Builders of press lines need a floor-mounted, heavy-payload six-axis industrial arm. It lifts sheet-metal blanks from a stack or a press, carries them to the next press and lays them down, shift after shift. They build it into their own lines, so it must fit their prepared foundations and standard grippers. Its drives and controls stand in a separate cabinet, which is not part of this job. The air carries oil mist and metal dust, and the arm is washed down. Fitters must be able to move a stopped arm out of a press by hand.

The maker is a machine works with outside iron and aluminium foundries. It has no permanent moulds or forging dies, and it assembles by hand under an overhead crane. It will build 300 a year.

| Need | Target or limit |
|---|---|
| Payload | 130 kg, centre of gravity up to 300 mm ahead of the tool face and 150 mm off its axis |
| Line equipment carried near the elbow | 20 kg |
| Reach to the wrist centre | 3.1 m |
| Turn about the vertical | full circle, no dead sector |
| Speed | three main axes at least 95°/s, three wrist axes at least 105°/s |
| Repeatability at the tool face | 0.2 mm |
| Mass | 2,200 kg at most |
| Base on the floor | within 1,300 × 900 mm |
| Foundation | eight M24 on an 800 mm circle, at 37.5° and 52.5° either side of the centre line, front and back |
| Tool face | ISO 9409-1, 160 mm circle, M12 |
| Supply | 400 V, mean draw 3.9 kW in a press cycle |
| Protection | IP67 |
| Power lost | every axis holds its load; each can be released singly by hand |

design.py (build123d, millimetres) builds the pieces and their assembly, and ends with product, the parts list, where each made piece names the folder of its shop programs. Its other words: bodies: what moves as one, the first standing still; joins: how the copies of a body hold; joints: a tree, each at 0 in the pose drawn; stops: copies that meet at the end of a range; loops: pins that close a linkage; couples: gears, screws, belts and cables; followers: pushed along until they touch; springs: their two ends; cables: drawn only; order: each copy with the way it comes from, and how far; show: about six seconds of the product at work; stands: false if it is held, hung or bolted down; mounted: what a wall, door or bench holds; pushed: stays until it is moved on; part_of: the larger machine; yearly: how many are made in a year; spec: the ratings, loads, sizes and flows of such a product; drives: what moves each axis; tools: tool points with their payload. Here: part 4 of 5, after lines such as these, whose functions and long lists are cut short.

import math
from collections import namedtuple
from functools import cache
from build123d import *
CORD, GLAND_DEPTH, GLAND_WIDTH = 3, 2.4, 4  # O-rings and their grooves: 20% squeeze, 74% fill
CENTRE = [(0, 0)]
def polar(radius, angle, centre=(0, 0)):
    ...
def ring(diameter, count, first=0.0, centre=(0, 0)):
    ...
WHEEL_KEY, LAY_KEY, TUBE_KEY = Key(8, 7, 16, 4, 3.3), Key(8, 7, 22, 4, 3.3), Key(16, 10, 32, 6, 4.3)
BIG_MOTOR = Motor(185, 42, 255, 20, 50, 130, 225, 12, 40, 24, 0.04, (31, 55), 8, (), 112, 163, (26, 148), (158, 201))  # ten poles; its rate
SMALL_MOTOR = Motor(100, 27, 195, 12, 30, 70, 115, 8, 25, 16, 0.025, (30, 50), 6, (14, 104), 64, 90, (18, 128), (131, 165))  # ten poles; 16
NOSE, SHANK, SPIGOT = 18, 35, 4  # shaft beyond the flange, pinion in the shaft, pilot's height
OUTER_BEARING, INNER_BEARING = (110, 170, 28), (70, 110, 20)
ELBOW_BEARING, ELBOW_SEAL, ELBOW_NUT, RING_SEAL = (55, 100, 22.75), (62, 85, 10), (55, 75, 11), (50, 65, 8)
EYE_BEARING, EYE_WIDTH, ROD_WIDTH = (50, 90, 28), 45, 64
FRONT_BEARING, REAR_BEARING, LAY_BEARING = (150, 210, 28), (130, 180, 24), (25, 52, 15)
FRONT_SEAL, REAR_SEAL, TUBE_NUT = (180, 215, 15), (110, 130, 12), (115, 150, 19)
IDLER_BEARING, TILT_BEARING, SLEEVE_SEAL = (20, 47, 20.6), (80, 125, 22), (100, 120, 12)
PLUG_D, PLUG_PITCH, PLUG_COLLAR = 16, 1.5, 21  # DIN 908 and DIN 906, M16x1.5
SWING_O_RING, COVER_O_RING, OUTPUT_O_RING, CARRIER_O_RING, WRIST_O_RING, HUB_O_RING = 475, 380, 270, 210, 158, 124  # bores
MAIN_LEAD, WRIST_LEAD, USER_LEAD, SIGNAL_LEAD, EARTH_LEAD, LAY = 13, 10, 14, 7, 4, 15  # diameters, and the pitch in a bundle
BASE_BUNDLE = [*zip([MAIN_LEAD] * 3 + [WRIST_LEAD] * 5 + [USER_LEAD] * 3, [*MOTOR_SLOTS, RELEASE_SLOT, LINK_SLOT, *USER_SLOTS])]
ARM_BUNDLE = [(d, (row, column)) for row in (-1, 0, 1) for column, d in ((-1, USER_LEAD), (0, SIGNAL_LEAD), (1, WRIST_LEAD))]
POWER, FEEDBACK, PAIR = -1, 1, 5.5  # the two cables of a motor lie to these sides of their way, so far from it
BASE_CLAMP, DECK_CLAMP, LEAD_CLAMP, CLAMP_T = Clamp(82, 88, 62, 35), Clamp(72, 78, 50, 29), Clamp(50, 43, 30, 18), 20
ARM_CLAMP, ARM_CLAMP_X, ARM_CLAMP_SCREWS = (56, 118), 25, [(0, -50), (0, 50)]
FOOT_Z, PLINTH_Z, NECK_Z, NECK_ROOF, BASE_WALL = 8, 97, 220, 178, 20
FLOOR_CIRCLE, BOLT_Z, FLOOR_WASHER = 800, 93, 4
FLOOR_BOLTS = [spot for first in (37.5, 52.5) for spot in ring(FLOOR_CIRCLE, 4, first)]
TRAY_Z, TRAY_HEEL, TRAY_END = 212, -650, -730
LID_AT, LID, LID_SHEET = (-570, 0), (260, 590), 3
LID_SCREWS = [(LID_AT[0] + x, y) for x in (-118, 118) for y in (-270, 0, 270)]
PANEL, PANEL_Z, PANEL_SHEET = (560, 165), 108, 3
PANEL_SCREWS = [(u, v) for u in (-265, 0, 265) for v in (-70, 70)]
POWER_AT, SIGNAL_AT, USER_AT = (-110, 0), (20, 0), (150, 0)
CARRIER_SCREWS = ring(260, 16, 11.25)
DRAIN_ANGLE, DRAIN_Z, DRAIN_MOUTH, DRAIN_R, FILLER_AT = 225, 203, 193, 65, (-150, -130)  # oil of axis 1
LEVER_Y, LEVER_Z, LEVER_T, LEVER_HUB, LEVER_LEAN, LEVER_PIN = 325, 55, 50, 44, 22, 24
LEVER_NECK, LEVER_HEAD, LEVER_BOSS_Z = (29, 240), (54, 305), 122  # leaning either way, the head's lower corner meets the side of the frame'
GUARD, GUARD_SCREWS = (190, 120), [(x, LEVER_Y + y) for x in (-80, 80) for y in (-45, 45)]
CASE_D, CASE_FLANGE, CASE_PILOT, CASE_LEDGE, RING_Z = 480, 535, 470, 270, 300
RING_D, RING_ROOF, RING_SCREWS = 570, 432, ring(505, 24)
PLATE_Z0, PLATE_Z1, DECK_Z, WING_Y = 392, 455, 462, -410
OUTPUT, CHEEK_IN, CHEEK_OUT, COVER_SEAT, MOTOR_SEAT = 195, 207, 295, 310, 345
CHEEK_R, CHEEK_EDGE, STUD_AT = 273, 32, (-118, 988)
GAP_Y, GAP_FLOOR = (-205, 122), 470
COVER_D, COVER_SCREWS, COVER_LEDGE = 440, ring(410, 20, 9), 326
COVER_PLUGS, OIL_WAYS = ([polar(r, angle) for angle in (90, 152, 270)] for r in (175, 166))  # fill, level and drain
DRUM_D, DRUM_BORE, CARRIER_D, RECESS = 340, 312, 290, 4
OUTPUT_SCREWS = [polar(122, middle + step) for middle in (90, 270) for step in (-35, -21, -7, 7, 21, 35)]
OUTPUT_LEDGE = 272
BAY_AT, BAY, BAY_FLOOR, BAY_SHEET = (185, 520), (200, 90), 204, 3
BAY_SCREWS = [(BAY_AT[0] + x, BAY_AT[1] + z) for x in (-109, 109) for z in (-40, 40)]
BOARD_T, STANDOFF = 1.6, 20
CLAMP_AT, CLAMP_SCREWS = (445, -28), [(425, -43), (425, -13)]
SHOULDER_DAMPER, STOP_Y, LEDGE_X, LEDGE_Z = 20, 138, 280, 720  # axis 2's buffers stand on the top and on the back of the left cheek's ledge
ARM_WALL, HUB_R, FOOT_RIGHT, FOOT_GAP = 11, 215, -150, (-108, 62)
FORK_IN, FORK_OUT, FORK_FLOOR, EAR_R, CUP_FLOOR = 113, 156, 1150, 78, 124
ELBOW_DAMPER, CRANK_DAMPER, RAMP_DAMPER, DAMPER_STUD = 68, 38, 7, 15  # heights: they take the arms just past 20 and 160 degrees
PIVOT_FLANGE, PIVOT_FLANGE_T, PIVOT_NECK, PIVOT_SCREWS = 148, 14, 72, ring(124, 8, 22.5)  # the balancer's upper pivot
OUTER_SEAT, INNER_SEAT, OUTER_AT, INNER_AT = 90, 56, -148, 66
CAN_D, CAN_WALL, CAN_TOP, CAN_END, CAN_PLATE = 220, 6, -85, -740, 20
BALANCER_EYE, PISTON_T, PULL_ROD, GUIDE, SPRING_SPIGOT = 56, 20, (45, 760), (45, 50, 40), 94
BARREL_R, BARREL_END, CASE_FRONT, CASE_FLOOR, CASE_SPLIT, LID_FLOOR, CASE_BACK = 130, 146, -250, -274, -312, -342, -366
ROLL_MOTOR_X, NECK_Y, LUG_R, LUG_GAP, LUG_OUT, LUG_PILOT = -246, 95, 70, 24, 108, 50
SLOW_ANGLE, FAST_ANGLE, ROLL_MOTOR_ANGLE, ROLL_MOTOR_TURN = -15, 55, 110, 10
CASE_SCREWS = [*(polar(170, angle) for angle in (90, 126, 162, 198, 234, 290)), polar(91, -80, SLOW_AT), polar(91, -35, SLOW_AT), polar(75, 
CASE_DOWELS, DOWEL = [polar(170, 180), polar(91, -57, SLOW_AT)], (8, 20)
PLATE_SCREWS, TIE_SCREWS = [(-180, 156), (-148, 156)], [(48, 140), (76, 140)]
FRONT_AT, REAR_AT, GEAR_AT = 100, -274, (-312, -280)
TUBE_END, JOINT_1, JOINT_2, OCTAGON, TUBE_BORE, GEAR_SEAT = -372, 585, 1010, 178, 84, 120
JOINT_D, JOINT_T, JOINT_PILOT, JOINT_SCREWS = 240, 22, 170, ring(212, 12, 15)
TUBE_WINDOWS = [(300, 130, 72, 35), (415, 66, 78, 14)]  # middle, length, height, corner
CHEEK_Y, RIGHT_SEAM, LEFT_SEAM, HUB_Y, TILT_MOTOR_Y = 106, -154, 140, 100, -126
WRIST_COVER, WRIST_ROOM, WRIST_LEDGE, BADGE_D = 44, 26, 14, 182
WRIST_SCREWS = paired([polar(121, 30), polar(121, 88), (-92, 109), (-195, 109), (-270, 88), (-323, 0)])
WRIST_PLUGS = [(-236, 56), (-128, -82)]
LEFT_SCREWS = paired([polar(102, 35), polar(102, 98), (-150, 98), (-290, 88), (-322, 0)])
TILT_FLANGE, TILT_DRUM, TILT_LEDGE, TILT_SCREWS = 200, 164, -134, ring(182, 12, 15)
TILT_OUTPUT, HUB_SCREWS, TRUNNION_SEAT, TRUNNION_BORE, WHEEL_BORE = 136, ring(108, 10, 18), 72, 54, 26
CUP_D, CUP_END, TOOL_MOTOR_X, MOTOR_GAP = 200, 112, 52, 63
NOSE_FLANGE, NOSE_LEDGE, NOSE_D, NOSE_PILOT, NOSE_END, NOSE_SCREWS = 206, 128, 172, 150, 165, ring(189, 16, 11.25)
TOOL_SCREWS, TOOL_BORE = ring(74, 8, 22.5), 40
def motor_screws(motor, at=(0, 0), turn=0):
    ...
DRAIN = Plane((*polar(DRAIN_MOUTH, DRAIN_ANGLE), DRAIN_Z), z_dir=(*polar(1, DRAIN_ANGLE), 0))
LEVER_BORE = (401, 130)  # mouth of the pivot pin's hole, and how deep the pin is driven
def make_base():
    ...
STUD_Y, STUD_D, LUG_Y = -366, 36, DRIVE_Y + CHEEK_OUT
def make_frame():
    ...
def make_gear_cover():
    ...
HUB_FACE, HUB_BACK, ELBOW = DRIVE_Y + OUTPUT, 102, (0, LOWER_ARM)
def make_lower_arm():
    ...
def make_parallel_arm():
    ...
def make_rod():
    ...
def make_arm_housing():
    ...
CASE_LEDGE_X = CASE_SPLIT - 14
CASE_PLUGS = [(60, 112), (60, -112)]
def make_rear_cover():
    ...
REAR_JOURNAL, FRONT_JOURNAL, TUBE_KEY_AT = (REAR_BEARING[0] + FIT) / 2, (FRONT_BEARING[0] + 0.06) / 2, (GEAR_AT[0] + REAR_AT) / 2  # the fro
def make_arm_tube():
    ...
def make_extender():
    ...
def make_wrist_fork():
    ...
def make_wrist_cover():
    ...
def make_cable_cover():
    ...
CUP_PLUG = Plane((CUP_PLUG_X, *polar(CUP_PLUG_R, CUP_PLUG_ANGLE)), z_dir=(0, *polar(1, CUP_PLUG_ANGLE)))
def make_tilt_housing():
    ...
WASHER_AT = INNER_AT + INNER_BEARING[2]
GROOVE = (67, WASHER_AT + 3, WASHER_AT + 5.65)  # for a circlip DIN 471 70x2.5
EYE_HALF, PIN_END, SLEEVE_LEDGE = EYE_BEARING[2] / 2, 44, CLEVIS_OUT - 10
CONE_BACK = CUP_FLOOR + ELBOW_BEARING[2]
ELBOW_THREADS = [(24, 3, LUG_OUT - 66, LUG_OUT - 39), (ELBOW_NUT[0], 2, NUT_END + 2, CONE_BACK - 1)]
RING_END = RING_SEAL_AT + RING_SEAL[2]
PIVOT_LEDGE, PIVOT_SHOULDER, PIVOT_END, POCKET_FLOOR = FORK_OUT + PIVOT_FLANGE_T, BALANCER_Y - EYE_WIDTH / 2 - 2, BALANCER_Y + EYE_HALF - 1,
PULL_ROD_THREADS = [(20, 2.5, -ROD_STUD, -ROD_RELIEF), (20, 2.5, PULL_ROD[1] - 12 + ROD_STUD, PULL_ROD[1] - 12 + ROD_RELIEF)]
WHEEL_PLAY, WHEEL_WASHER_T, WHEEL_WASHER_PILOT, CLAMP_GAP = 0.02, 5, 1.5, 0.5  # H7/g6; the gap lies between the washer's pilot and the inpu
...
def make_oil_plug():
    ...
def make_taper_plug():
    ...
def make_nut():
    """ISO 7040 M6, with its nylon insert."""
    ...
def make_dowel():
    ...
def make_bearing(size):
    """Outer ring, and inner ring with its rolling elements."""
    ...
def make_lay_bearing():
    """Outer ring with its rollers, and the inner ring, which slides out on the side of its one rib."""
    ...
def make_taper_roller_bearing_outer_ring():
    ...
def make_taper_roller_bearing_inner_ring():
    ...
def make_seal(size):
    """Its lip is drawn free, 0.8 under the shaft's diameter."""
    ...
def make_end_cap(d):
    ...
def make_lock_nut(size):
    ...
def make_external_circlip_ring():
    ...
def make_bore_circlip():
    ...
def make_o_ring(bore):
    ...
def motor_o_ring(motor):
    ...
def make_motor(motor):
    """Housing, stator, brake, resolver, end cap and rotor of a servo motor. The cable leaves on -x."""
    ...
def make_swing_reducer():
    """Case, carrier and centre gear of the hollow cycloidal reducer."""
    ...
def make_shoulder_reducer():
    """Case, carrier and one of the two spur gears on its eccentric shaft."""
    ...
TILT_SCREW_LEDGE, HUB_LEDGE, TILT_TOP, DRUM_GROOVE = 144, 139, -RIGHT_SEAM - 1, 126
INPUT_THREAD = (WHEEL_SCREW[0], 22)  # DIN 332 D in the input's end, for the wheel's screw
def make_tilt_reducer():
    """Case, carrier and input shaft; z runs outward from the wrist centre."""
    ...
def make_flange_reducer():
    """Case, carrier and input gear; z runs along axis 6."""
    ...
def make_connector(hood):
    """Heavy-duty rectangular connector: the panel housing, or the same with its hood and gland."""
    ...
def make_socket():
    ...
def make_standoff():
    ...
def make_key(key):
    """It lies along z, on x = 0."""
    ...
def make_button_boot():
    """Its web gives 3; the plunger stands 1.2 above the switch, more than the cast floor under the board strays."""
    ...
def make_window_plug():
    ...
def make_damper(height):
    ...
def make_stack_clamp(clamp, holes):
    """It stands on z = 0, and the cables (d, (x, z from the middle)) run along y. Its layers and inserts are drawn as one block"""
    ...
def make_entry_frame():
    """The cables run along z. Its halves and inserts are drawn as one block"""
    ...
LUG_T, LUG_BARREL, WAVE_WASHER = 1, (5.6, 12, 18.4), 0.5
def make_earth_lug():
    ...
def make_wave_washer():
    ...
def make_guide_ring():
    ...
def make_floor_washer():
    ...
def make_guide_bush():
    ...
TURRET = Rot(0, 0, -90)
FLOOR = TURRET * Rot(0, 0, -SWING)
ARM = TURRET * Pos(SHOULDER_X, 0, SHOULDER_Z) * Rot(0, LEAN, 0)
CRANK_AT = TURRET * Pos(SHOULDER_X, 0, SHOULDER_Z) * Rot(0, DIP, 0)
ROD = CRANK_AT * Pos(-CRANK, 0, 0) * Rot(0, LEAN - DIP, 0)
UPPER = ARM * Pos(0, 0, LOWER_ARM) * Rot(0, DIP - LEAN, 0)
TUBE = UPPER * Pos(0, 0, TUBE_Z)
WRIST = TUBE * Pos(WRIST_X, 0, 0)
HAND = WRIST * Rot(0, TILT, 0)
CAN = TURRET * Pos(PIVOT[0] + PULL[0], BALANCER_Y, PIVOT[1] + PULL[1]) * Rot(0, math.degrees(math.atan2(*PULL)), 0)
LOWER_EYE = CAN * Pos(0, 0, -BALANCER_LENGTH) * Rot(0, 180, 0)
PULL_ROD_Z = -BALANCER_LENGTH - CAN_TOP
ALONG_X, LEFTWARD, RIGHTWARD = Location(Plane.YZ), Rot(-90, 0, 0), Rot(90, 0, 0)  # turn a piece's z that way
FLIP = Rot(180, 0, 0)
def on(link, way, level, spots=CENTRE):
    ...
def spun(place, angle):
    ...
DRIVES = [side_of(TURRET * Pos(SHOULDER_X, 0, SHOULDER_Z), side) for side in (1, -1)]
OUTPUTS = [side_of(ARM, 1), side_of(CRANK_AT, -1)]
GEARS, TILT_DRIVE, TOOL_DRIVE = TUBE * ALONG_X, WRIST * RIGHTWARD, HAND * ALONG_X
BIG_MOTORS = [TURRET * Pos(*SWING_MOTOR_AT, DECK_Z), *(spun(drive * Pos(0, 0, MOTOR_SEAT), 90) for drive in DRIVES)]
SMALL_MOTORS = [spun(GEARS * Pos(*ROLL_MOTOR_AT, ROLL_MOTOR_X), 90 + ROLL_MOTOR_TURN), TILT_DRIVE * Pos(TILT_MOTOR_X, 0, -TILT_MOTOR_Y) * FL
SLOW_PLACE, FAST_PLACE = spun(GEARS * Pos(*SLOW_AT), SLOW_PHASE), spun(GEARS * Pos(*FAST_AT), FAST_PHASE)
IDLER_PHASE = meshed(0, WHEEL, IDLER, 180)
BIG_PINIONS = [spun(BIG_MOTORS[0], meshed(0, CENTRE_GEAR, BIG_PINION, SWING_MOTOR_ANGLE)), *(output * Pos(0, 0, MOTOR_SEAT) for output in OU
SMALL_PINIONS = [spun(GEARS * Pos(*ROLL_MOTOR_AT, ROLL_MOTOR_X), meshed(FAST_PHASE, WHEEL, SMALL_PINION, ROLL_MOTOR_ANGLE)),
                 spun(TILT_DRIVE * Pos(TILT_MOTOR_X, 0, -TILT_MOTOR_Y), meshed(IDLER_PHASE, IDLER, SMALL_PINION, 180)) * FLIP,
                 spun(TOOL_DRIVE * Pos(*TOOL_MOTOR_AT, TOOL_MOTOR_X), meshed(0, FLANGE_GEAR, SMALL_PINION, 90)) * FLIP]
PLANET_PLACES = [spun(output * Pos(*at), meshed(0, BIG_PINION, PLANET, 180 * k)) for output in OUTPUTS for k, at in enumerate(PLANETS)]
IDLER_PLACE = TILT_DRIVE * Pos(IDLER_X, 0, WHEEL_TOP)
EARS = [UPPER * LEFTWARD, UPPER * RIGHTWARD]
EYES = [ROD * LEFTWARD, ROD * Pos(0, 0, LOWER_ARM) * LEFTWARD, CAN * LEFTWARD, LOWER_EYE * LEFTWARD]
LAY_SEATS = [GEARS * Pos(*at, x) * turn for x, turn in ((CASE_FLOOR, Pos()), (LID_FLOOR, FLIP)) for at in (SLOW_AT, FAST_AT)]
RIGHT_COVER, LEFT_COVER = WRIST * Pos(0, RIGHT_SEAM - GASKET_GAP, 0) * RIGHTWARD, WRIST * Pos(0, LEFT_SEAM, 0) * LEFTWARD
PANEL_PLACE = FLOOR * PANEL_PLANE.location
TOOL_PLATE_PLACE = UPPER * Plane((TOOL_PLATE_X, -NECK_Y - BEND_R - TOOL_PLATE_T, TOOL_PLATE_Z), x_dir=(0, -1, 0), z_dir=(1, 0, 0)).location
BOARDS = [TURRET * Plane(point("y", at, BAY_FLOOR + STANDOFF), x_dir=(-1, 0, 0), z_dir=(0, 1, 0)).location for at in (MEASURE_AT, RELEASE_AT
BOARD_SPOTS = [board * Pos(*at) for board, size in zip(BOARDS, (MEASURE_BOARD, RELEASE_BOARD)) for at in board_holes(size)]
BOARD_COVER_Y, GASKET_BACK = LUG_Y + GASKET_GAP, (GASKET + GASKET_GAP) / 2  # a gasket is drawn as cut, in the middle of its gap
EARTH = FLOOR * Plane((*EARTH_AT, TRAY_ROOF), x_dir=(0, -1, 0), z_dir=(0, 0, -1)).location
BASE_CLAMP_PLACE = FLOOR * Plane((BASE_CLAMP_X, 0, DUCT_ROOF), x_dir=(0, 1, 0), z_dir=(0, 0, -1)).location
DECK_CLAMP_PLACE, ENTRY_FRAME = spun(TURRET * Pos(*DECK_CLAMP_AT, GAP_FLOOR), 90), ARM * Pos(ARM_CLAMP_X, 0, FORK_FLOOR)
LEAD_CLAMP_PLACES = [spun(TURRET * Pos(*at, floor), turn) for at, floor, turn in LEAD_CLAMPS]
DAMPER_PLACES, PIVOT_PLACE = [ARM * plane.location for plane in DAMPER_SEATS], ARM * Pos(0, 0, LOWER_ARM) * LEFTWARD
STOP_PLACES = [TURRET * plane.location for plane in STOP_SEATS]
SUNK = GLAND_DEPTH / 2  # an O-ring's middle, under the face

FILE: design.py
if __name__ == "__main__":
    big, small = make_motor(BIG_MOTOR), make_motor(SMALL_MOTOR)
    swing, shoulder, tilt, nose = make_swing_reducer(), make_shoulder_reducer(), make_tilt_reducer(), make_flange_reducer()
    outer, inner, eye, front, rear, idle, support = map(make_bearing, (OUTER_BEARING, INNER_BEARING, EYE_BEARING, FRONT_BEARING, REAR_BEARING, IDLER_BEARING, TILT_BEARING))
    lay = make_lay_bearing()
    floor_bolt = make_screw(24, BOLT_Z + FLOOR_WASHER)  # drawn down to the floor; its thread goes on into the foundation

    def each(piece, places):
        return [piece.moved(place) for place in places]

    def lifted(places, z):
        return [place * Pos(0, 0, z) for place in places]

    def fitted(places, z, spots):
        return [place * Pos(*at, z) for place in places for at in spots]

    assembly = Compound(children=[
        FLOOR * make_base(),  # Base-1
        *each(make_floor_washer(), on(FLOOR, "+z", BOLT_Z, FLOOR_BOLTS)),  # Floor washer
        *each(floor_bolt, on(FLOOR, "+z", BOLT_Z + FLOOR_WASHER, FLOOR_BOLTS)),  # Floor bolt
        FLOOR * DRAIN.location * make_taper_plug(),  # Taper plug-1
        TURRET * Pos(*FILLER_AT, PLATE_Z1) * make_taper_plug(),  # Taper plug-2
        EARTH * make_earth_lug(),  # Earth lug-1
        EARTH * Pos(0, 0, LUG_T) * make_wave_washer(),  # Earth washer-1
        EARTH * Pos(0, 0, LUG_T + WAVE_WASHER) * make_screw(6, 12),  # Earth screw-1
        BASE_CLAMP_PLACE * make_stack_clamp(BASE_CLAMP, [(d, (LAY * column, LAY * row)) for d, (row, column) in BASE_BUNDLE]),  # Base cable clamp-1
        *each(make_screw(6, 100), fitted([BASE_CLAMP_PLACE], BASE_CLAMP.height, ring(2 * BASE_CLAMP.screws, 2))),  # Base clamp screw

        DECK_CLAMP_PLACE * make_stack_clamp(DECK_CLAMP, [(d, (LAY * column, -LAY * row)) for d, (row, column) in ARM_BUNDLE]),  # Deck cable clamp-1
        *each(make_screw(6, 90), fitted([DECK_CLAMP_PLACE], DECK_CLAMP.height, ring(2 * DECK_CLAMP.screws, 2))),  # Deck clamp screw
        *each(make_stack_clamp(LEAD_CLAMP, [(MAIN_LEAD, (POWER * PAIR, 0)), (SIGNAL_LEAD, (FEEDBACK * PAIR, 0))]), LEAD_CLAMP_PLACES),  # Motor cable clamp
        *each(make_screw(6, 55), fitted(LEAD_CLAMP_PLACES, LEAD_CLAMP.height, ring(2 * LEAD_CLAMP.screws, 2))),  # Motor clamp screw
        ENTRY_FRAME * make_entry_frame(),  # Arm cable clamp-1
        *each(make_screw(6, 30), fitted([ENTRY_FRAME], CLAMP_T, ARM_CLAMP_SCREWS)),  # Arm clamp screw
        FLOOR * Pos(0, 0, TRAY_Z - LID_SHEET) * make_tray_lid(),  # Tray lid-1
        *each(make_screw(6, 12), on(FLOOR, "+z", TRAY_Z, LID_SCREWS)),  # Lid screw
        PANEL_PLACE * make_connector_panel(),  # Connector panel-1
        *each(make_screw(6, 12), fitted([PANEL_PLACE], PANEL_SHEET, PANEL_SCREWS)),  # Panel screw
        *each(make_connector(False), fitted([PANEL_PLACE], PANEL_SHEET, [POWER_AT, USER_AT])),  # Base connector
        *each(make_socket(), [PANEL_PLACE * Pos(*SIGNAL_AT, PANEL_SHEET), TOOL_PLATE_PLACE * Pos(*TOOL_SOCKET_AT, TOOL_PLATE_T)]),  # Signal connector
        *each(make_screw(6, 16), fitted([PANEL_PLACE], PANEL_SHEET + 4, BASE_CONNECTOR_SCREWS) + fitted([TOOL_PLATE_PLACE], TOOL_PLATE_T + 4, TOOL_CONNECTOR_SCREWS)),  # Connector screw
        *each(make_nut(), [place * FLIP for place in fitted([PANEL_PLACE], 0, BASE_CONNECTOR_SCREWS) + fitted([TOOL_PLATE_PLACE], 0, TOOL_CONNECTOR_SCREWS)]),  # Connector nut
        FLOOR * Pos(0, 0, LEVER_BOSS_Z) * make_lever_guard(),  # Lever guard-1
        *each(make_screw(6, 12), on(FLOOR, "+z", LEVER_BOSS_Z + LEVER_GUARD.thickness, GUARD_SCREWS)),  # Guard screw
        FLOOR * Pos(0, LEVER_Y + LEVER_T / 2, LEVER_Z) * Rot(0, -LEVER_LEAN, 0) * RIGHTWARD * make_stop_lever(),  # Stop lever-1
        FLOOR * Pos(0, LEVER_BORE[0] - LEVER_BORE[1], LEVER_Z) * LEFTWARD * make_lever_pin(),  # Lever pin-1
        FLOOR * make_cable_sleeve(),  # Cable sleeve-1
        TURRET * swing[0],  # Swing reducer case-1
        FLOOR * swing[1],  # Swing reducer carrier-1
        TURRET * swing[2],  # Swing reducer centre gear-1
        TURRET * Pos(0, 0, RING_Z - SUNK) * make_o_ring(SWING_O_RING),  # Swing O-ring-1
        *each(make_o_ring(CARRIER_O_RING), [FLOOR * Pos(0, 0, NECK_Z + SUNK), *lifted(OUTPUTS, OUTPUT - RECESS + SUNK)]),  # Carrier O-ring
        *each(make_o_ring(OUTPUT_O_RING), lifted(OUTPUTS, OUTPUT - RECESS + SUNK)),  # Output O-ring
        *each(make_o_ring(COVER_O_RING), lifted(DRIVES, COVER_SEAT - SUNK)),  # Gear cover O-ring
        *each(make_o_ring(WRIST_O_RING), [TILT_DRIVE * Pos(0, 0, DRUM_GROOVE), TOOL_DRIVE * Pos(0, 0, CUP_END + SUNK)]),  # Wrist reducer O-ring
        HAND * RIGHTWARD * Pos(0, 0, HUB_Y - RECESS + SUNK) * make_o_ring(HUB_O_RING),  # Hub O-ring-1
        *each(make_screw(16, 70), on(FLOOR, "-z", NECK_ROOF, CARRIER_SCREWS)),  # Base screw
        *each(make_screw(12, 50), on(TURRET, "-z", CASE_LEDGE, RING_SCREWS)),  # Ring screw
        TURRET * make_frame(),  # Frame-1
        TURRET * Pos(0, 0, DECK_Z) * FLIP * make_seal(SLEEVE_SEAL),  # Sleeve seal-1
        on(TURRET, "-y", STUD_Y, [STUD_AT])[0] * make_link_stud(),  # Link stud-1
        TURRET * Pos(*CLAMP_AT, GAP_FLOOR) * Rot(0, 0, 180) * make_cable_clamp(),  # Cable clamp-1
        *each(make_screw(6, 12), on(TURRET, "+z", GAP_FLOOR + CABLE_CLAMP.thickness, CLAMP_SCREWS)),  # Clamp screw
        *each(make_standoff(), lifted(BOARD_SPOTS, -STANDOFF)),  # Standoff
        BOARDS[0] * make_measurement_board(),  # Measurement board-1
        BOARDS[1] * make_brake_release_board(),  # Brake release board-1
        *each(make_screw(3, 6), lifted(BOARD_SPOTS, BOARD_T)),  # Board screw
        BOARDS[0] * Pos(0, 0, GROMMET_Y - BAY_FLOOR - STANDOFF) * make_measure_grommet(),  # Measure grommet-1
        BOARDS[1] * Pos(0, 0, GROMMET_Y - BAY_FLOOR - STANDOFF) * make_release_grommet(),  # Release grommet-1
        TURRET * Pos(0, LUG_Y + GASKET_BACK, 0) * RIGHTWARD * make_board_gasket(),  # Board gasket-1
        TURRET * Pos(0, BOARD_COVER_Y + BAY_SHEET, 0) * RIGHTWARD * make_board_cover(),  # Board cover-1
        *each(make_button_boot(), on(TURRET, "+y", BOARD_COVER_Y, BOARD_COVER.holes[1][1])),  # Button boot
        *each(make_screw(6, 12), on(TURRET, "+y", BOARD_COVER_Y + BAY_SHEET, BAY_SCREWS)),  # Board cover screw
        *each(big[0], BIG_MOTORS),  # Main motor housing
        *each(big[1], BIG_MOTORS),  # Main motor stator
        *each(big[2], BIG_MOTORS),  # Main motor brake
        *each(big[3], BIG_MOTORS),  # Main motor resolver
        *each(big[4], BIG_MOTORS),  # Main motor cap
        *each(big[5], BIG_MOTORS),  # Main motor rotor
        *each(make_o_ring(motor_o_ring(BIG_MOTOR)), lifted(BIG_MOTORS, SUNK)),  # Main motor O-ring
        *each(make_big_pinion(), BIG_PINIONS),  # Big pinion
        *each(make_screw(8, 80), [place * Pos(0, 0, BIG_MOTOR.axial + 1 - BIG_MOTOR.teeth[1]) * FLIP for place in BIG_MOTORS]),  # Big pinion screw
        *each(make_screw(12, 35), fitted(BIG_MOTORS, BIG_MOTOR.flange, motor_screws(BIG_MOTOR))),  # Main motor screw
        *each(shoulder[0], DRIVES),  # Shoulder reducer case
        *each(shoulder[1], OUTPUTS),  # Shoulder reducer carrier
        *each(shoulder[2], PLANET_PLACES),  # Shoulder reducer spur gear
        *each(make_screw(16, 110), fitted(OUTPUTS, OUTPUT_LEDGE, OUTPUT_SCREWS)),  # Output screw
        *each(make_gear_cover(), DRIVES),  # Gear cover
        *each(make_screw(12, 55), fitted(DRIVES, COVER_LEDGE, COVER_SCREWS)),  # Gear cover screw
        ARM * make_lower_arm(),  # Lower arm-1
        DAMPER_PLACES[0] * make_damper(ELBOW_DAMPER),  # Elbow damper-1
        *each(make_damper(CRANK_DAMPER), [DAMPER_PLACES[1], STOP_PLACES[2]]),  # Crank damper
        *each(make_damper(SHOULDER_DAMPER), STOP_PLACES[:2]),  # Shoulder damper
        *each(make_damper(RAMP_DAMPER), DAMPER_PLACES[2:]),  # Ramp damper
        CRANK_AT * make_parallel_arm(),  # Parallel arm-1
        CRANK_AT * LEFTWARD * make_outer_shaft(),  # Outer shaft-1
        CRANK_AT * LEFTWARD * make_inner_shaft(),  # Inner shaft-1
        ARM * LEFTWARD * Pos(0, 0, OUTER_AT) * outer[0],  # Outer bearing outer ring-1
        ARM * LEFTWARD * Pos(0, 0, OUTER_AT) * outer[1],  # Outer bearing inner ring-1
        ARM * LEFTWARD * Pos(0, 0, INNER_AT) * inner[0],  # Inner bearing outer ring-1
        ARM * LEFTWARD * Pos(0, 0, INNER_AT) * inner[1],  # Inner bearing inner ring-1
        CRANK_AT * LEFTWARD * Pos(0, 0, WASHER_AT) * make_bearing_washer(),  # Bearing washer-1
        CRANK_AT * LEFTWARD * Pos(0, 0, GROOVE[1]) * make_external_circlip_ring(),  # Circlip-1
        ARM * Pos(0, FOOT_GAP[0] - 1, 0) * RIGHTWARD * make_end_cap(OUTER_BEARING[1]),  # Large end cap-1
        ARM * Pos(0, HUB_FACE - 20, 0) * RIGHTWARD * make_end_cap(INNER_BEARING[1]),  # Small end cap-1
        ROD * make_rod(),  # Rod-1
        *each(eye[0], lifted(EYES, -EYE_HALF)),  # Eye bearing outer ring
        *each(eye[1], lifted(EYES, -EYE_HALF)),  # Eye bearing inner ring
        *each(make_rod_ring(), [place * turn for place in EYES[:2] for turn in (Pos(), FLIP)]),  # Rod ring
        *each(make_eye_ring(), [place * turn for place in EYES[2:] for turn in (Pos(), FLIP)]),  # Eye ring
        *each(make_rod_pin(), EYES[:2]),  # Rod pin
        *each(make_lock_sleeve(), EYES[:2]),  # Lock sleeve
        *each(make_screw(12, 40), lifted(EYES[:2], SLEEVE_LEDGE)),  # Rod pin screw
        *each(make_lock_washer(), EYES[2:]),  # Lock washer
        *each(make_screw(12, 30), lifted(EYES[2:], EYE_WIDTH / 2 + 2)),  # Balancer pin screw
        EYES[3] * make_balancer_pin(),  # Balancer pin-1
        *each(make_balancer_eye(), [CAN, LOWER_EYE]),  # Balancer eye
        CAN * make_can_head(),  # Can head-1
        CAN * Pos(0, 0, CAN_TOP - CAN_PLATE) * FLIP * make_screw(20, 50),  # Eye screw-1
        CAN * make_can(),  # Can-1
        CAN * make_can_lid(),  # Can lid-1
        CAN * Pos(0, 0, CAN_END) * make_guide_bush(),  # Guide bush-1
        CAN * Pos(0, 0, PULL_ROD_Z) * make_pull_rod(),  # Pull rod-1
        CAN * Pos(0, 0, PULL_ROD_Z + PULL_ROD[1]) * make_piston(),  # Piston-1
        CAN * Pos(0, 0, PULL_ROD_Z + PULL_ROD[1]) * make_guide_ring(),  # Guide ring-1
        CAN * Pos(0, 0, CAN_END + CAN_PLATE) * make_outer_spring(),  # Outer spring-1
        CAN * Pos(0, 0, CAN_END + CAN_PLATE) * make_middle_spring(),  # Middle spring-1
        CAN * Pos(0, 0, CAN_END + CAN_PLATE) * make_inner_spring(),  # Inner spring-1
        PIVOT_PLACE * make_balancer_pivot(),  # Balancer pivot-1
        *each(make_screw(10, 30), fitted([PIVOT_PLACE], PIVOT_LEDGE, PIVOT_SCREWS)),  # Pivot screw
        *each(make_elbow_shaft(), EARS),  # Elbow shaft
        *each(make_seal(ELBOW_SEAL), lifted(EARS, FORK_IN + 0.5)),  # Elbow seal
        *each(make_taper_roller_bearing_outer_ring(), lifted(EARS, CUP_FLOOR)),  # Elbow bearing cup
        *each(make_taper_roller_bearing_inner_ring(), lifted(EARS, CUP_FLOOR)),  # Elbow bearing cone
        *each(make_lock_nut(ELBOW_NUT), lifted(EARS, CONE_BACK)),  # Elbow nut
        EARS[1] * make_elbow_ring(),  # Elbow ring-1
        EARS[1] * Pos(0, 0, RING_END) * FLIP * make_seal(RING_SEAL),  # Ring seal-1
        UPPER * make_arm_housing(),  # Arm housing-1
        *each(make_dowel(), fitted([GEARS], CASE_SPLIT - DOWEL[1] / 2, CASE_DOWELS)),  # Dowel
        GEARS * Pos(0, 0, CASE_SPLIT - GASKET_BACK) * make_rear_gasket(),  # Rear gasket-1
        TUBE * make_rear_cover(),  # Rear cover-1
        *each(make_screw(8, 30), on(TUBE, "-x", CASE_LEDGE_X, CASE_SCREWS)),  # Rear cover screw
        TOOL_PLATE_PLACE * make_tool_plate(),  # Tool plate-1
        TOOL_PLATE_PLACE * Pos(*TOOL_BLOCK_AT, TOOL_PLATE_T) * make_connector(True),  # Tool connector-1
        UPPER * Plane((TIE_X, -NECK_Y - CABLE_BRACKET.thickness, TIE_Z), x_dir=(-1, 0, 0), z_dir=(0, 1, 0)).location * make_cable_bracket(),  # Cable bracket-1
        *each(make_screw(6, 12), on(UPPER, "-y", -NECK_Y - TOOL_PLATE_T, PLATE_SCREWS + TIE_SCREWS)),  # Bracket screw
        GEARS * Pos(0, 0, FRONT_AT) * front[0],  # Front bearing outer ring-1
        GEARS * Pos(0, 0, FRONT_AT) * front[1],  # Front bearing inner ring-1
        GEARS * Pos(0, 0, REAR_AT) * rear[0],  # Rear bearing outer ring-1
        GEARS * Pos(0, 0, REAR_AT) * rear[1],  # Rear bearing inner ring-1
        GEARS * Pos(0, 0, BARREL_END) * FLIP * make_seal(FRONT_SEAL),  # Front seal-1
        GEARS * Pos(0, 0, CASE_BACK) * make_seal(REAR_SEAL),  # Rear seal-1
        TUBE * make_arm_tube(),  # Arm tube-1
        TUBE * Pos(TUBE_WINDOWS[1][0], -OCTAGON / 2, 0) * RIGHTWARD * make_window_plug(),  # Window plug-1
        GEARS * Pos(GEAR_SEAT / 2 - TUBE_KEY.seat, 0, TUBE_KEY_AT) * make_key(TUBE_KEY),  # Tube key-1
        GEARS * make_tube_gear(),  # Tube gear-1
        GEARS * Pos(0, 0, GEAR_AT[0]) * FLIP * make_lock_nut(TUBE_NUT),  # Tube nut-1
        *each(lay[0], LAY_SEATS),  # Lay bearing outer ring
        *each(lay[1], LAY_SEATS),  # Lay bearing inner ring
        SLOW_PLACE * make_slow_shaft(),  # Slow shaft-1
        SLOW_PLACE * Pos(WHEEL_BORE / 2 - LAY_KEY.seat, 0, SLOW_KEY_AT) * make_key(LAY_KEY),  # Lay key-1
        SLOW_PLACE * make_lay_wheel(),  # Lay wheel-1
        FAST_PLACE * make_fast_shaft(),  # Fast shaft-1
        *each(make_key(WHEEL_KEY), [place * Pos(WHEEL_BORE / 2 - WHEEL_KEY.seat, 0, z) for place, z in ((FAST_PLACE, FAST_KEY_AT), (TILT_DRIVE, TILT_KEY_AT))]),  # Wheel key
        *each(make_wheel(), [FAST_PLACE * Pos(0, 0, WHEEL_X), TILT_DRIVE * Pos(0, 0, WHEEL_TOP) * FLIP]),  # Wheel
        TILT_DRIVE * Pos(0, 0, WHEEL_TOP) * make_wheel_washer(),  # Wheel washer-1
        TILT_DRIVE * Pos(0, 0, WHEEL_TOP + WHEEL_WASHER_T) * make_wheel_screw(),  # Wheel screw-1
        *each(small[0], SMALL_MOTORS),  # Wrist motor housing
        *each(small[1], SMALL_MOTORS),  # Wrist motor stator
        *each(small[2], SMALL_MOTORS),  # Wrist motor brake
        *each(small[3], SMALL_MOTORS),  # Wrist motor resolver
        *each(small[4], SMALL_MOTORS),  # Wrist motor cap
        *each(small[5], SMALL_MOTORS),  # Wrist motor rotor
        *each(make_o_ring(motor_o_ring(SMALL_MOTOR)), lifted(SMALL_MOTORS, SUNK)),  # Wrist motor O-ring
        *each(make_small_pinion(), SMALL_PINIONS),  # Small pinion
        *each(make_screw(6, 70), [place * Pos(0, 0, SMALL_MOTOR.axial + 1 - SMALL_MOTOR.teeth[1]) * FLIP for place in SMALL_MOTORS]),  # Small pinion screw
        *each(make_screw(8, 25), fitted(SMALL_MOTORS, SMALL_MOTOR.flange, motor_screws(SMALL_MOTOR))),  # Wrist motor screw
        TUBE * make_extender(),  # Extender-1
        *each(make_screw(12, 40), on(TUBE, "-x", JOINT_1 - JOINT_T, JOINT_SCREWS) + on(TUBE, "-x", JOINT_2 - JOINT_T, JOINT_SCREWS)),  # Tube screw
        WRIST * make_wrist_fork(),  # Wrist fork-1
        TILT_DRIVE * tilt[0],  # Tilt reducer case-1
        HAND * RIGHTWARD * tilt[1],  # Tilt reducer carrier-1
        TILT_DRIVE * tilt[2],  # Tilt reducer input-1
        *each(make_screw(8, 25), fitted([TILT_DRIVE], TILT_SCREW_LEDGE, TILT_SCREWS)),  # Tilt reducer screw
        *each(make_screw(10, 60), fitted([HAND * RIGHTWARD], HUB_LEDGE, HUB_SCREWS)),  # Hub screw
        spun(IDLER_PLACE, IDLER_PHASE) * FLIP * make_idler(),  # Idler-1
        IDLER_PLACE * FLIP * Pos(0, 0, IDLER_SEAT[0]) * idle[0],  # Idler bearing outer ring-1
        IDLER_PLACE * FLIP * Pos(0, 0, IDLER_SEAT[0]) * idle[1],  # Idler bearing inner ring-1
        IDLER_PLACE * FLIP * Pos(0, 0, IDLER_GROOVE[1]) * make_bore_circlip(),  # Idler circlip-1
        IDLER_PLACE * FLIP * make_idler_pin(),  # Idler pin-1
        WRIST * LEFTWARD * Pos(0, 0, TILT_BEARING_AT) * support[0],  # Support bearing outer ring-1
        WRIST * LEFTWARD * Pos(0, 0, TILT_BEARING_AT) * support[1],  # Support bearing inner ring-1
        HAND * LEFTWARD * make_trunnion(),  # Trunnion-1
        RIGHT_COVER * Pos(0, 0, -GASKET_BACK) * make_wrist_gasket(),  # Wrist gasket-1
        RIGHT_COVER * make_wrist_cover(),  # Wrist cover-1
        LEFT_COVER * make_cable_cover(),  # Cable cover-1
        *each(make_screw(8, 30), fitted([RIGHT_COVER], WRIST_LEDGE, WRIST_SCREWS) + fitted([LEFT_COVER], WRIST_LEDGE, LEFT_SCREWS)),  # Wrist cover screw
        HAND * make_tilt_housing(),  # Tilt housing-1
        TOOL_DRIVE * nose[0],  # Flange reducer case-1
        TOOL_DRIVE * nose[1],  # Flange reducer carrier-1
        TOOL_DRIVE * nose[2],  # Flange reducer input gear-1
        *each(make_screw(8, 30), fitted([TOOL_DRIVE], NOSE_LEDGE, NOSE_SCREWS)),  # Flange reducer screw
        TOOL_DRIVE * make_tool_flange(),  # Tool flange-1
        *each(make_screw(10, 40), fitted([TOOL_DRIVE], TOOL_LEDGE, TOOL_SCREWS)),  # Tool flange screw
        *each(make_oil_plug(), fitted(DRIVES, MOTOR_SEAT - 6, COVER_PLUGS) + on(TUBE, "-x", CASE_BACK + 3, CASE_PLUGS) + fitted([RIGHT_COVER], WRIST_COVER - 3, WRIST_PLUGS) + [HAND * CUP_PLUG.location]),  # Oil plug
    ])


# The product
PAINT, STEEL, BLACK, ZINC = "#e6e2de paint", "ground steel", "blackened steel", "zinc steel"
IRON, ALLOY, CASE_STEEL, PLAIN, STRUCTURAL, SHEET = "ductile iron", "alloy steel 42CrMo4", "case-hardening steel 16MnCr5", "steel C45", "structural steel S355", "mild steel S235"
BODIES = {"base": []}


def made(material, finish, *names):
    return {name: {"folder": name.lower().replace(" ", "_"), "material": material, "finish": finish} for name in names}


def unit(title, material, finish, grams):
    """The parts of one bought unit, with their masses."""
    return {name: {"bought": title, "material": material, "finish": finish, "grams": mass} for name, mass in grams.items()}


def bearing(name, title, grams, outer_share=0.45):
    return unit(title, "bearing steel 100Cr6", STEEL, {f"{name} bearing outer ring": round(outer_share * grams), f"{name} bearing inner ring": round((1 - outer_share) * grams)})


def seal(name, size, grams):
    return unit("rotary shaft seal {} x {} x {}, type AS, nbr".format(*size), "rubber NBR", "black rubber", {name: grams})


def o_rings(**bores):
    return {f"{name.replace('_', ' ')} O-ring": {"bought": f"O-ring {bore} x {CORD}, NBR", "material": "rubber NBR", "finish": "black rubber", "grams": round(bore / 35)} for name, bore in bores.items()}


def screws(finish, **sizes):
    return {name.replace("_", " "): {"bought": f"ISO4762 {size}", "finish": finish} for name, size in sizes.items()}


def thread(male, d, pitch, start, end, spots=CENTRE):
    return [{"male": male, "d": d, "pitch": pitch, "from": [*at, start], "to": [*at, end]} for at in spots]


def motor_parts(name, title, finish, grams):
    parts = unit(title, "aluminium 6063-T6", finish, dict(zip((f"{name} motor {part}" for part in ("housing", "stator", "brake", "resolver", "cap", "rotor")), grams)))
    for part, material, look in (("stator", "electrical steel M270-35A, copper", "copper"), ("brake", PLAIN, BLACK), ("resolver", "electrical steel M270-35A, copper", ZINC), ("rotor", "steel C45, magnets", STEEL)):
        parts[f"{name} motor {part}"].update(material=material, finish=look)
    return parts


PIECES = {
    **made(IRON, PAINT, "Base", "Frame", "Gear cover", "Lower arm", "Parallel arm", "Rod", "Arm housing", "Arm tube", "Extender", "Tilt housing"),
    **made("aluminium A356", PAINT, "Rear cover", "Wrist fork", "Wrist cover", "Cable cover"),
    **made(SHEET, PAINT, "Tray lid", "Connector panel", "Board cover"),
    **made(SHEET, "black paint", "Lever guard", "Tool plate"),
    **made(SHEET, ZINC, "Cable bracket", "Cable clamp"),
    **made(STRUCTURAL, "#6f8480 paint", "Stop lever"),
    **made(STRUCTURAL, PAINT, "Can", "Can head", "Can lid", "Balancer eye", "Link stud", "Elbow ring", "Lock sleeve", "Lock washer", "Rod ring", "Eye ring"),
    **made(STRUCTURAL, BLACK, "Cable sleeve", "Bearing washer", "Piston"),
    **made(ALLOY, BLACK, "Lever pin", "Outer shaft", "Inner shaft", "Balancer pin", "Idler pin", "Trunnion", "Tool flange"),
    **made(ALLOY, PAINT, "Rod pin", "Elbow shaft", "Balancer pivot"),
    **made("hardened shaft steel", "chrome", "Pull rod"),
    **made(CASE_STEEL, STEEL, "Big pinion", "Small pinion", "Wheel", "Idler", "Lay wheel", "Fast shaft", "Slow shaft", "Tube gear"),
    **made("spring steel", BLACK, "Outer spring", "Middle spring", "Inner spring"),
    **made("rubber NBR", "black rubber", "Rear gasket", "Wrist gasket", "Board gasket", "Measure grommet", "Release grommet"),
    **made("FR4", "green plastic", "Measurement board", "Brake release board"),
    **made(ALLOY, BLACK, "Wheel washer"),
    **motor_parts("Main", "AC servo motor 7 kW, 400 V, 21 A, 33 N m, 88 N m peak, up to 4000 rpm, with 24 V brake of 60 N m, resolver and PTC thermal protector", PAINT, (5200, 8200, 4200, 300, 1100, 8000)),
    **motor_parts("Wrist", "AC servo motor 2.2 kW, 400 V, 5.5 A, 10.5 N m, 26 N m peak, up to 3300 rpm, with 24 V brake of 15 N m, resolver and PTC thermal protector", "#cfcbc7 paint", (1300, 2900, 1100, 150, 250, 1300)),

    **unit("hollow cycloidal reducer with main bearings and centre gear, 21 to 1, 4900 N m", ALLOY, PAINT, {"Swing reducer case": 80000, "Swing reducer carrier": 95000, "Swing reducer centre gear": 20000}),
    **unit("cycloidal reducer with main bearings and spur stage, 60 to 1, 5390 N m", ALLOY, PAINT, {"Shoulder reducer case": 26000, "Shoulder reducer carrier": 40000, "Shoulder reducer spur gear": 2400}),
    **unit("flat cycloidal reducer with main bearings, 39 to 1, 1100 N m", ALLOY, STEEL, {"Tilt reducer case": 4200, "Tilt reducer carrier": 4600, "Tilt reducer input": 550}),
    **unit("flat cycloidal reducer with main bearings and input gear, 35 to 1, 600 N m", ALLOY, PAINT, {"Flange reducer case": 4700, "Flange reducer carrier": 6200, "Flange reducer input gear": 600}),
    **bearing("Outer", "sealed ball bearing 6022-2RS, 110 x 170 x 28", 1950), **bearing("Inner", "sealed ball bearing 6014-2RS, 70 x 110 x 20", 600),
    **bearing("Eye", "sealed spherical roller bearing BS2-2210-2RS, 50 x 90 x 28", 700), **bearing("Front", "angular contact bearing 7930, 150 x 210 x 28", 2600),
    **bearing("Rear", "angular contact bearing 7926, 130 x 180 x 24", 1550), **bearing("Lay", "cylindrical roller bearing NJ205, 25 x 52 x 15", 140, 0.74),
    **bearing("Idler", "double-row angular contact bearing 3204, 20 x 47 x 20.6", 160), **bearing("Support", "sealed ball bearing 6016-2RS, 80 x 125 x 22", 850),
    **unit("taper roller bearing 30211, 55 x 100 x 22.75", "bearing steel 100Cr6", STEEL, {"Elbow bearing cup": 230, "Elbow bearing cone": 470}),
    **seal("Sleeve seal", SLEEVE_SEAL, 90), **seal("Elbow seal", ELBOW_SEAL, 50), **seal("Ring seal", RING_SEAL, 20), **seal("Front seal", FRONT_SEAL, 270), **seal("Rear seal", REAR_SEAL, 100),
    **unit("sealing end cap 170 x 10, rubber-coated steel", "rubber NBR", "black rubber", {"Large end cap": 230}),
    **unit("sealing end cap 110 x 10, rubber-coated steel", "rubber NBR", "black rubber", {"Small end cap": 100}),
    **o_rings(Main_motor=motor_o_ring(BIG_MOTOR), Wrist_motor=motor_o_ring(SMALL_MOTOR), Swing=SWING_O_RING, Carrier=CARRIER_O_RING, Output=OUTPUT_O_RING, Gear_cover=COVER_O_RING, Wrist_reducer=WRIST_O_RING, Hub=HUB_O_RING),
    **unit("lock nut KM11, M55x2", PLAIN, PAINT, {"Elbow nut": 160}), **unit("lock nut KM23, M115x2", PLAIN, BLACK, {"Tube nut": 1000}),
    **{name: {"bought": "parallel key DIN 6885 A {} x {} x {}".format(*key), "material": PLAIN, "finish": STEEL} for name, key in (("Wheel key", WHEEL_KEY), ("Lay key", LAY_KEY), ("Tube key", TUBE_KEY))},
    **unit("shaft circlip DIN 471 70 x 2.5, groove 67 x 2.65", "spring steel", BLACK, {"Circlip": 22}),
    **unit("bore circlip DIN 472 47 x 1.75, groove 49.5 x 1.85", "spring steel", BLACK, {"Idler circlip": 6}),
    **unit("wrapped bronze bush 45 x 50 x 40", "phosphor bronze", "bronze", {"Guide bush": 125}),
    **unit("screw plug DIN908 M16x1.5, steel, with sealing ring", SHEET, ZINC, {"Oil plug": 24}),
    **unit("taper screw plug DIN906 M16x1.5, steel, hexagon socket 8", SHEET, ZINC, {"Taper plug": 12}),
    **{name: {"bought": f"polyurethane buffer 40 x {height}, stud M8", "material": "TPU", "finish": "black rubber", "grams": round(15 + 1.4 * height)}
       for name, height in (("Elbow damper", ELBOW_DAMPER), ("Crank damper", CRANK_DAMPER), ("Ramp damper", RAMP_DAMPER), ("Shoulder damper", SHOULDER_DAMPER))},
    **unit("split piston guide ring 9.7 x 2.5, POM", "POM", "black plastic", {"Guide ring": 22}),
    **unit("stacking cable clamp, 3 rows of 4, with rubber inserts", "PA6", "black plastic", {"Base cable clamp": 130}),
    **unit("stacking cable clamp, 3 rows of 3, with rubber inserts", "PA6", "black plastic", {"Deck cable clamp": 100}),
    **unit("twin cable clamp, 13 and 7 mm, with rubber inserts", "PA6", "black plastic", {"Motor cable clamp": 40}),
    **unit("split cable entry frame and strain relief for 9 cables, with rubber inserts", "PA6", "black plastic", {"Arm cable clamp": 110}),
    **unit("crimp ring terminal M6, 4-6 mm2, for the protective earth", "copper, tinned", "tin", {"Earth lug": 2}),
    "Earth washer": {"bought": "DIN137 M6", "finish": ZINC}, "Connector nut": {"bought": "ISO7040 M6", "finish": ZINC}, "Dowel": {"bought": "ISO2338 {}x{}".format(*DOWEL), "finish": STEEL},
    **unit("rubber blanking plug for a 66 x 78 opening", "rubber EPDM", "black rubber", {"Window plug": 28}),
    **unit("push-button sealing boot for a 12 mm hole", "silicone", "black rubber", {"Button boot": 2}),
    **unit("hexagon standoff M3 x 20, male-female", "brass C360", "brass", {"Standoff": 4}),
    **unit("heavy-duty panel connector, modular, 500 V 40 A, 60 A for 3 s, with earth contact, keyed", "aluminium A380", "grey paint", {"Base connector": 320}),
    **unit("heavy-duty connector with hood and gland, 24 poles, 250 V 10 A, keyed", "aluminium A380", "black paint", {"Tool connector": 520}),
    **unit("circular flange connector M23, 12 poles, 60 V 7 A, keyed", "zinc", "nickel", {"Signal connector": 110}),
    **unit("hardened washer 25 x 44 x 4", PLAIN, BLACK, {"Floor washer": 32}), **unit("socket-head foundation screw M24, 8.8", "bolt steel 23MnB4", BLACK, {"Floor bolt": 620}),
    "Wheel screw": {"bought": "ISO10642 M{}x{}".format(*WHEEL_SCREW), "finish": BLACK},
    **screws(BLACK, Base_screw="M16x70", Output_screw="M16x110", Big_pinion_screw="M8x80", Small_pinion_screw="M6x70", Eye_screw="M20x50", Tilt_reducer_screw="M8x25", Hub_screw="M10x60", Tool_flange_screw="M10x40", Guard_screw="M6x12"),
    **screws(PAINT, Ring_screw="M12x50", Main_motor_screw="M12x35", Gear_cover_screw="M12x55", Rod_pin_screw="M12x40", Balancer_pin_screw="M12x30", Pivot_screw="M10x30", Rear_cover_screw="M8x30", Tube_screw="M12x40", Flange_reducer_screw="M8x30"),
    **screws(ZINC, Lid_screw="M6x12", Panel_screw="M6x12", Connector_screw="M6x16", Clamp_screw="M6x12", Board_screw="M3x6", Board_cover_screw="M6x12", Bracket_screw="M6x12", Wrist_motor_screw="M8x25", Wrist_cover_screw="M8x30"),
    **screws(ZINC, Earth_screw="M6x12", Base_clamp_screw="M6x100", Deck_clamp_screw="M6x90", Motor_clamp_screw="M6x55", Arm_clamp_screw="M6x30"),
}
for name in ("Swing reducer centre gear", "Shoulder reducer carrier", "Shoulder reducer spur gear", "Flange reducer carrier", "Flange reducer input gear"):
    PIECES[name]["finish"] = STEEL
PIECES["Floor bolt"]["hosted"] = True
for name, threads in {
    "Oil plug": thread(True, PLUG_D, PLUG_PITCH, 0, -12), "Taper plug": [{**thread(True, PLUG_D, PLUG_PITCH, 0, -10)[0], "taper": "1:16"}],
    **{f"{name} damper": thread(True, 8, 1.25, 0, -DAMPER_STUD) for name in ("Elbow", "Crank", "Ramp", "Shoulder")}, "Floor bolt": thread(True, 24, 3, 20 - BOLT_Z - FLOOR_WASHER, -BOLT_Z - FLOOR_WASHER),
    "Standoff": thread(True, 3, 0.5, 0, -6) + thread(False, 3, 0.5, STANDOFF, STANDOFF - 7),
    "Elbow nut": thread(False, ELBOW_NUT[0], 2, 0, ELBOW_NUT[2]), "Tube nut": thread(False, TUBE_NUT[0], 2, 0, TUBE_NUT[2]),
    "Main motor rotor": thread(False, 8, 1.25, SHANK - NOSE, SHANK - NOSE + 24), "Wrist motor rotor": thread(False, 6, 1, SHANK - NOSE, SHANK - NOSE + 24),
    "Tilt reducer input": thread(False, INPUT_THREAD[0], 1.5, INPUT_END, INPUT_END - INPUT_THREAD[1]),
    "Swing reducer carrier": thread(False, 16, 2, NECK_Z, NECK_Z + 34, CARRIER_SCREWS), "Flange reducer carrier": thread(False, 10, 1.5, NOSE_END + RECESS, NOSE_END + RECESS - 22, TOOL_SCREWS),
    "Elbow shaft": [t for size in ELBOW_THREADS for t in thread(True, *size)],
    "Pull rod": [t for size in PULL_ROD_THREADS for t in thread(True, *size)], "Piston": thread(False, 20, 2.5, -12, PISTON_T), "Balancer eye": thread(False, 20, 2.5, CAN_TOP, -EYE_BEARING[1] / 2),
    "Arm housing": [{"male": False, "d": 24, "pitch": 3, "from": [0, side * (LUG_OUT - 34), 0], "to": [0, side * (LUG_OUT - 74), 0]} for side in (-1, 1)],
    "Arm tube": [{"male": True, "d": TUBE_NUT[0], "pitch": 2, "from": [-334, 0, 0], "to": [GEAR_AT[0] - 4, 0, 0]}],
}.items():
    PIECES[name]["threads"] = threads


def spot(link, *at):
    return [round(v, 4) for v in (link * Pos(*at)).position]


def way(link, *along):
    return [round(v, 6) for v in ((link * Pos(*along)).position - link.position).normalized()]


def copies(name, first=1, last=None):
    return [f"{name}-{k}" for k in range(first, (last or first) + 1)]


def batch(name, count, k):
    """The k-th set of count copies."""
    return copies(name, count * k + 1, count * (k + 1))


def put(link=None, along=(0, 0, 1), travel=0, **bodies):
    """A step of the assembly; it also notes the body that each copy moves with."""
    names = []
    for body, these in bodies.items():
        these = [these] if isinstance(these, str) else these
        names += these
        if body != "built":
            BODIES.setdefault(body.replace("_", " "), []).extend(these)
    return {"put": names, **({"from": way(link, *along), "travel": travel} if link else {})}


def around(link, path, **bodies):
    """A step with several straight moves, from the copy's place outward."""
    corners = [(link * Pos(*corner)).position - link.position for corner in path]
    return {**put(**bodies), "path": [[round(v, 4) for v in b - a] for a, b in zip([Vector(), *corners], corners)]}


def group(name, *steps):
    return {"group": name, "steps": list(steps)}


UP, DOWN, FORE, AFT, LEFT, RIGHT = (0, 0, 1), (0, 0, -1), (1, 0, 0), (-1, 0, 0), (0, 1, 0), (0, -1, 0)


def motor_steps(axis, body):
    """Pinion and O-ring go on the motor; it is then pushed into mesh and screwed down."""
    name, size, k, place = ("Main", "Big", axis, BIG_MOTORS[axis - 1]) if axis < 4 else ("Wrist", "Small", axis - 3, SMALL_MOTORS[axis - 4])
    rotor = f"rotor_{axis}"
    return [group(f"motor {axis}", put(**{body: [f"{name} motor {part}-{k}" for part in ("housing", "stator", "brake", "resolver", "cap")], rotor: f"{name} motor rotor-{k}"}),
                  put(place, DOWN, 70, **{rotor: f"{size} pinion-{k}"}), put(place, DOWN, 95, **{rotor: f"{size} pinion screw-{k}"}), put(place, DOWN, 70, **{body: f"{name} motor O-ring-{k}"})),
            put(place, UP, 340, built=f"@motor {axis}"), put(place, UP, 300, **{body: batch(f"{name} motor screw", 4, k - 1)})]


def shoulder_steps(k, body):
    drive = DRIVES[k]
    return [group(f"reducer {k + 2}", put(frame=f"Shoulder reducer case-{k + 1}", **{body: f"Shoulder reducer carrier-{k + 1}"}, **{f"spur_gear_{n}": f"Shoulder reducer spur gear-{n}" for n in (2 * k + 1, 2 * k + 2)}),
                  put(drive, DOWN, 20, **{body: [f"Output O-ring-{k + 1}", f"Carrier O-ring-{k + 2}"]})),
            put(drive, UP, 220, built=f"@reducer {k + 2}"), put(drive, UP, 200, **{body: batch("Output screw", 12, k)}), put(drive, UP, 20, frame=f"Gear cover O-ring-{k + 1}"), put(drive, UP, 100, frame=f"Gear cover-{k + 1}"), put(drive, UP, 110, frame=batch("Gear cover screw", 20, k)),
            put(drive, UP, 60, frame=batch("Oil plug", 3, k)), *motor_steps(k + 2, "frame")]


def eye_rings(k):
    return batch("Rod ring", 2, k - 1) if k < 3 else batch("Eye ring", 2, k - 3)


def eye_steps(k, body, pin_body):
    return [put(EYES[k - 1], UP, 160, **{body: f"Eye bearing outer ring-{k}", pin_body: f"Eye bearing inner ring-{k}"}),
            put(EYES[k - 1], UP, 120, **{body: eye_rings(k)[0]}), put(EYES[k - 1], DOWN, 120, **{body: eye_rings(k)[1]})]


def pin_steps(k, body):
    return [put(EYES[k - 1], DOWN, 140, **{body: f"Rod pin-{k}"}), put(EYES[k - 1], UP, 80, **{body: f"Lock sleeve-{k}"}), put(EYES[k - 1], UP, 70, **{body: f"Rod pin screw-{k}"})]


def elbow_steps(k):
    ear = EARS[k - 1]
    return [put(ear, UP, 140, upper_arm=f"Elbow shaft-{k}"), put(ear, UP, 220, lower_arm=f"Elbow seal-{k}"), put(ear, UP, 220, lower_arm=f"Elbow bearing cup-{k}", upper_arm=f"Elbow bearing cone-{k}"),
            put(ear, UP, 200, upper_arm=f"Elbow nut-{k}")]


def flange_steps(k):
    return [around(TUBE, [(-44, 0, 0), (-44, 0, 260 * side)], tube=batch("Tube screw", 6, 2 * k + half)) for half, side in enumerate((1, -1))]


def inner_rings(k, body):
    return [put(TUBE, along, 60, **{body: f"Lay bearing inner ring-{n}"}) for n, along in ((k, FORE), (k + 2, AFT))]


SPRINGS = ["Inner spring-1", "Middle spring-1", "Outer spring-1"]
ORDER = [
    put(base="Base-1"), put(FLOOR, UP, 320, base="Cable sleeve-1"), put(FLOOR * DRAIN.location, UP, 40, base="Taper plug-1"),
    put(FLOOR, UP, 120, base="Lever guard-1"), put(FLOOR, UP, 120, base=copies("Guard screw", 1, 4)), put(FLOOR, UP, 240, stop_lever="Stop lever-1"), put(FLOOR, LEFT, 150, base="Lever pin-1"),
    group("reducer 1", put(frame="Swing reducer case-1", base="Swing reducer carrier-1", centre_gear="Swing reducer centre gear-1"), put(TURRET, UP, 140, frame="Swing O-ring-1"), put(TURRET, DOWN, 20, base="Carrier O-ring-1")),
    group("turret", put(frame="Frame-1"), put(TURRET, DOWN, 200, built="@reducer 1"), put(TURRET, DOWN, 120, frame=copies("Ring screw", 1, 24))),
    put(TURRET, UP, 300, built="@turret"), put(TURRET, DOWN, 260, base=copies("Base screw", 1, 16)), put(TURRET, UP, 60, frame=["Sleeve seal-1", "Taper plug-2"]),
    put(FLOOR, DOWN, 170, base="Base cable clamp-1"), put(FLOOR, DOWN, 180, base=copies("Base clamp screw", 1, 2)),
    put(FLOOR, DOWN, 200, base="Earth lug-1"), put(FLOOR, DOWN, 200, base="Earth washer-1"), put(FLOOR, DOWN, 220, base="Earth screw-1"),
    put(TURRET, UP, 120, frame=["Deck cable clamp-1", *copies("Motor cable clamp", 1, 3)]), put(TURRET, UP, 120, frame=copies("Deck clamp screw", 1, 2) + copies("Motor clamp screw", 1, 6)),
    put(TURRET, RIGHT, 120, frame="Link stud-1"), put(TURRET, LEFT, 120, frame="Balancer pin-1"), put(TURRET, UP, 100, frame="Cable clamp-1"), put(TURRET, UP, 100, frame=copies("Clamp screw", 1, 2)),
    put(TURRET, UP, 40, frame=["Shoulder damper-1", "Crank damper-2"]), put(TURRET, AFT, 40, frame="Shoulder damper-2"), *motor_steps(1, "frame"),
    group("crank", put(parallel_arm="Parallel arm-1"), put(CRANK_AT, LEFT, 60, parallel_arm="Outer shaft-1"), put(CRANK_AT, LEFT, 70, parallel_arm="Inner shaft-1"),
          put(CRANK_AT, LEFT, 50, lower_arm="Outer bearing outer ring-1", parallel_arm="Outer bearing inner ring-1"), put(CRANK_AT, LEFT, 60, lower_arm="Inner bearing outer ring-1", parallel_arm="Inner bearing inner ring-1"),
          put(CRANK_AT, LEFT, 40, parallel_arm="Bearing washer-1"), put(CRANK_AT, LEFT, 40, parallel_arm="Circlip-1")),
    group("arms", put(lower_arm="Lower arm-1"), put(ARM, UP, 160, lower_arm=["Elbow damper-1", "Arm cable clamp-1"]), put(ARM, UP, 160, lower_arm=copies("Arm clamp screw", 1, 2)),
          put(DAMPER_PLACES[1], UP, 40, lower_arm="Crank damper-1"), put(DAMPER_PLACES[2], UP, 60, lower_arm=copies("Ramp damper", 1, 2)),
          {"put": ["@crank"], "path": [[56 * v for v in way(ARM, *RIGHT)], [420 * v for v in way(CRANK_AT, *AFT)]]},
          put(ARM, LEFT, 30, lower_arm="Large end cap-1"), put(ARM, LEFT, 60, lower_arm="Small end cap-1")),
    put(TURRET, UP, 620, built="@arms"), *shoulder_steps(0, "lower_arm"), *shoulder_steps(1, "parallel_arm"),
    group("slow shaft", put(slow_shaft="Slow shaft-1"), put(SLOW_PLACE, FORE, 30, slow_shaft="Lay key-1"), put(TUBE, AFT, 60, slow_shaft="Lay wheel-1"), *inner_rings(1, "slow_shaft")),
    group("fast shaft", put(fast_shaft="Fast shaft-1"), put(FAST_PLACE, FORE, 30, fast_shaft="Wheel key-1"), put(TUBE, FORE, 60, fast_shaft="Wheel-1"), *inner_rings(2, "fast_shaft")),
    group("lay shafts", put(built="@slow shaft"), put(GEARS, (*polar(1, FAST_ANGLE), 0), 60, built="@fast shaft")),
    group("rear cover", put(upper_arm="Rear cover-1"), put(TUBE, FORE, 60, upper_arm=copies("Lay bearing outer ring", 3, 4))),
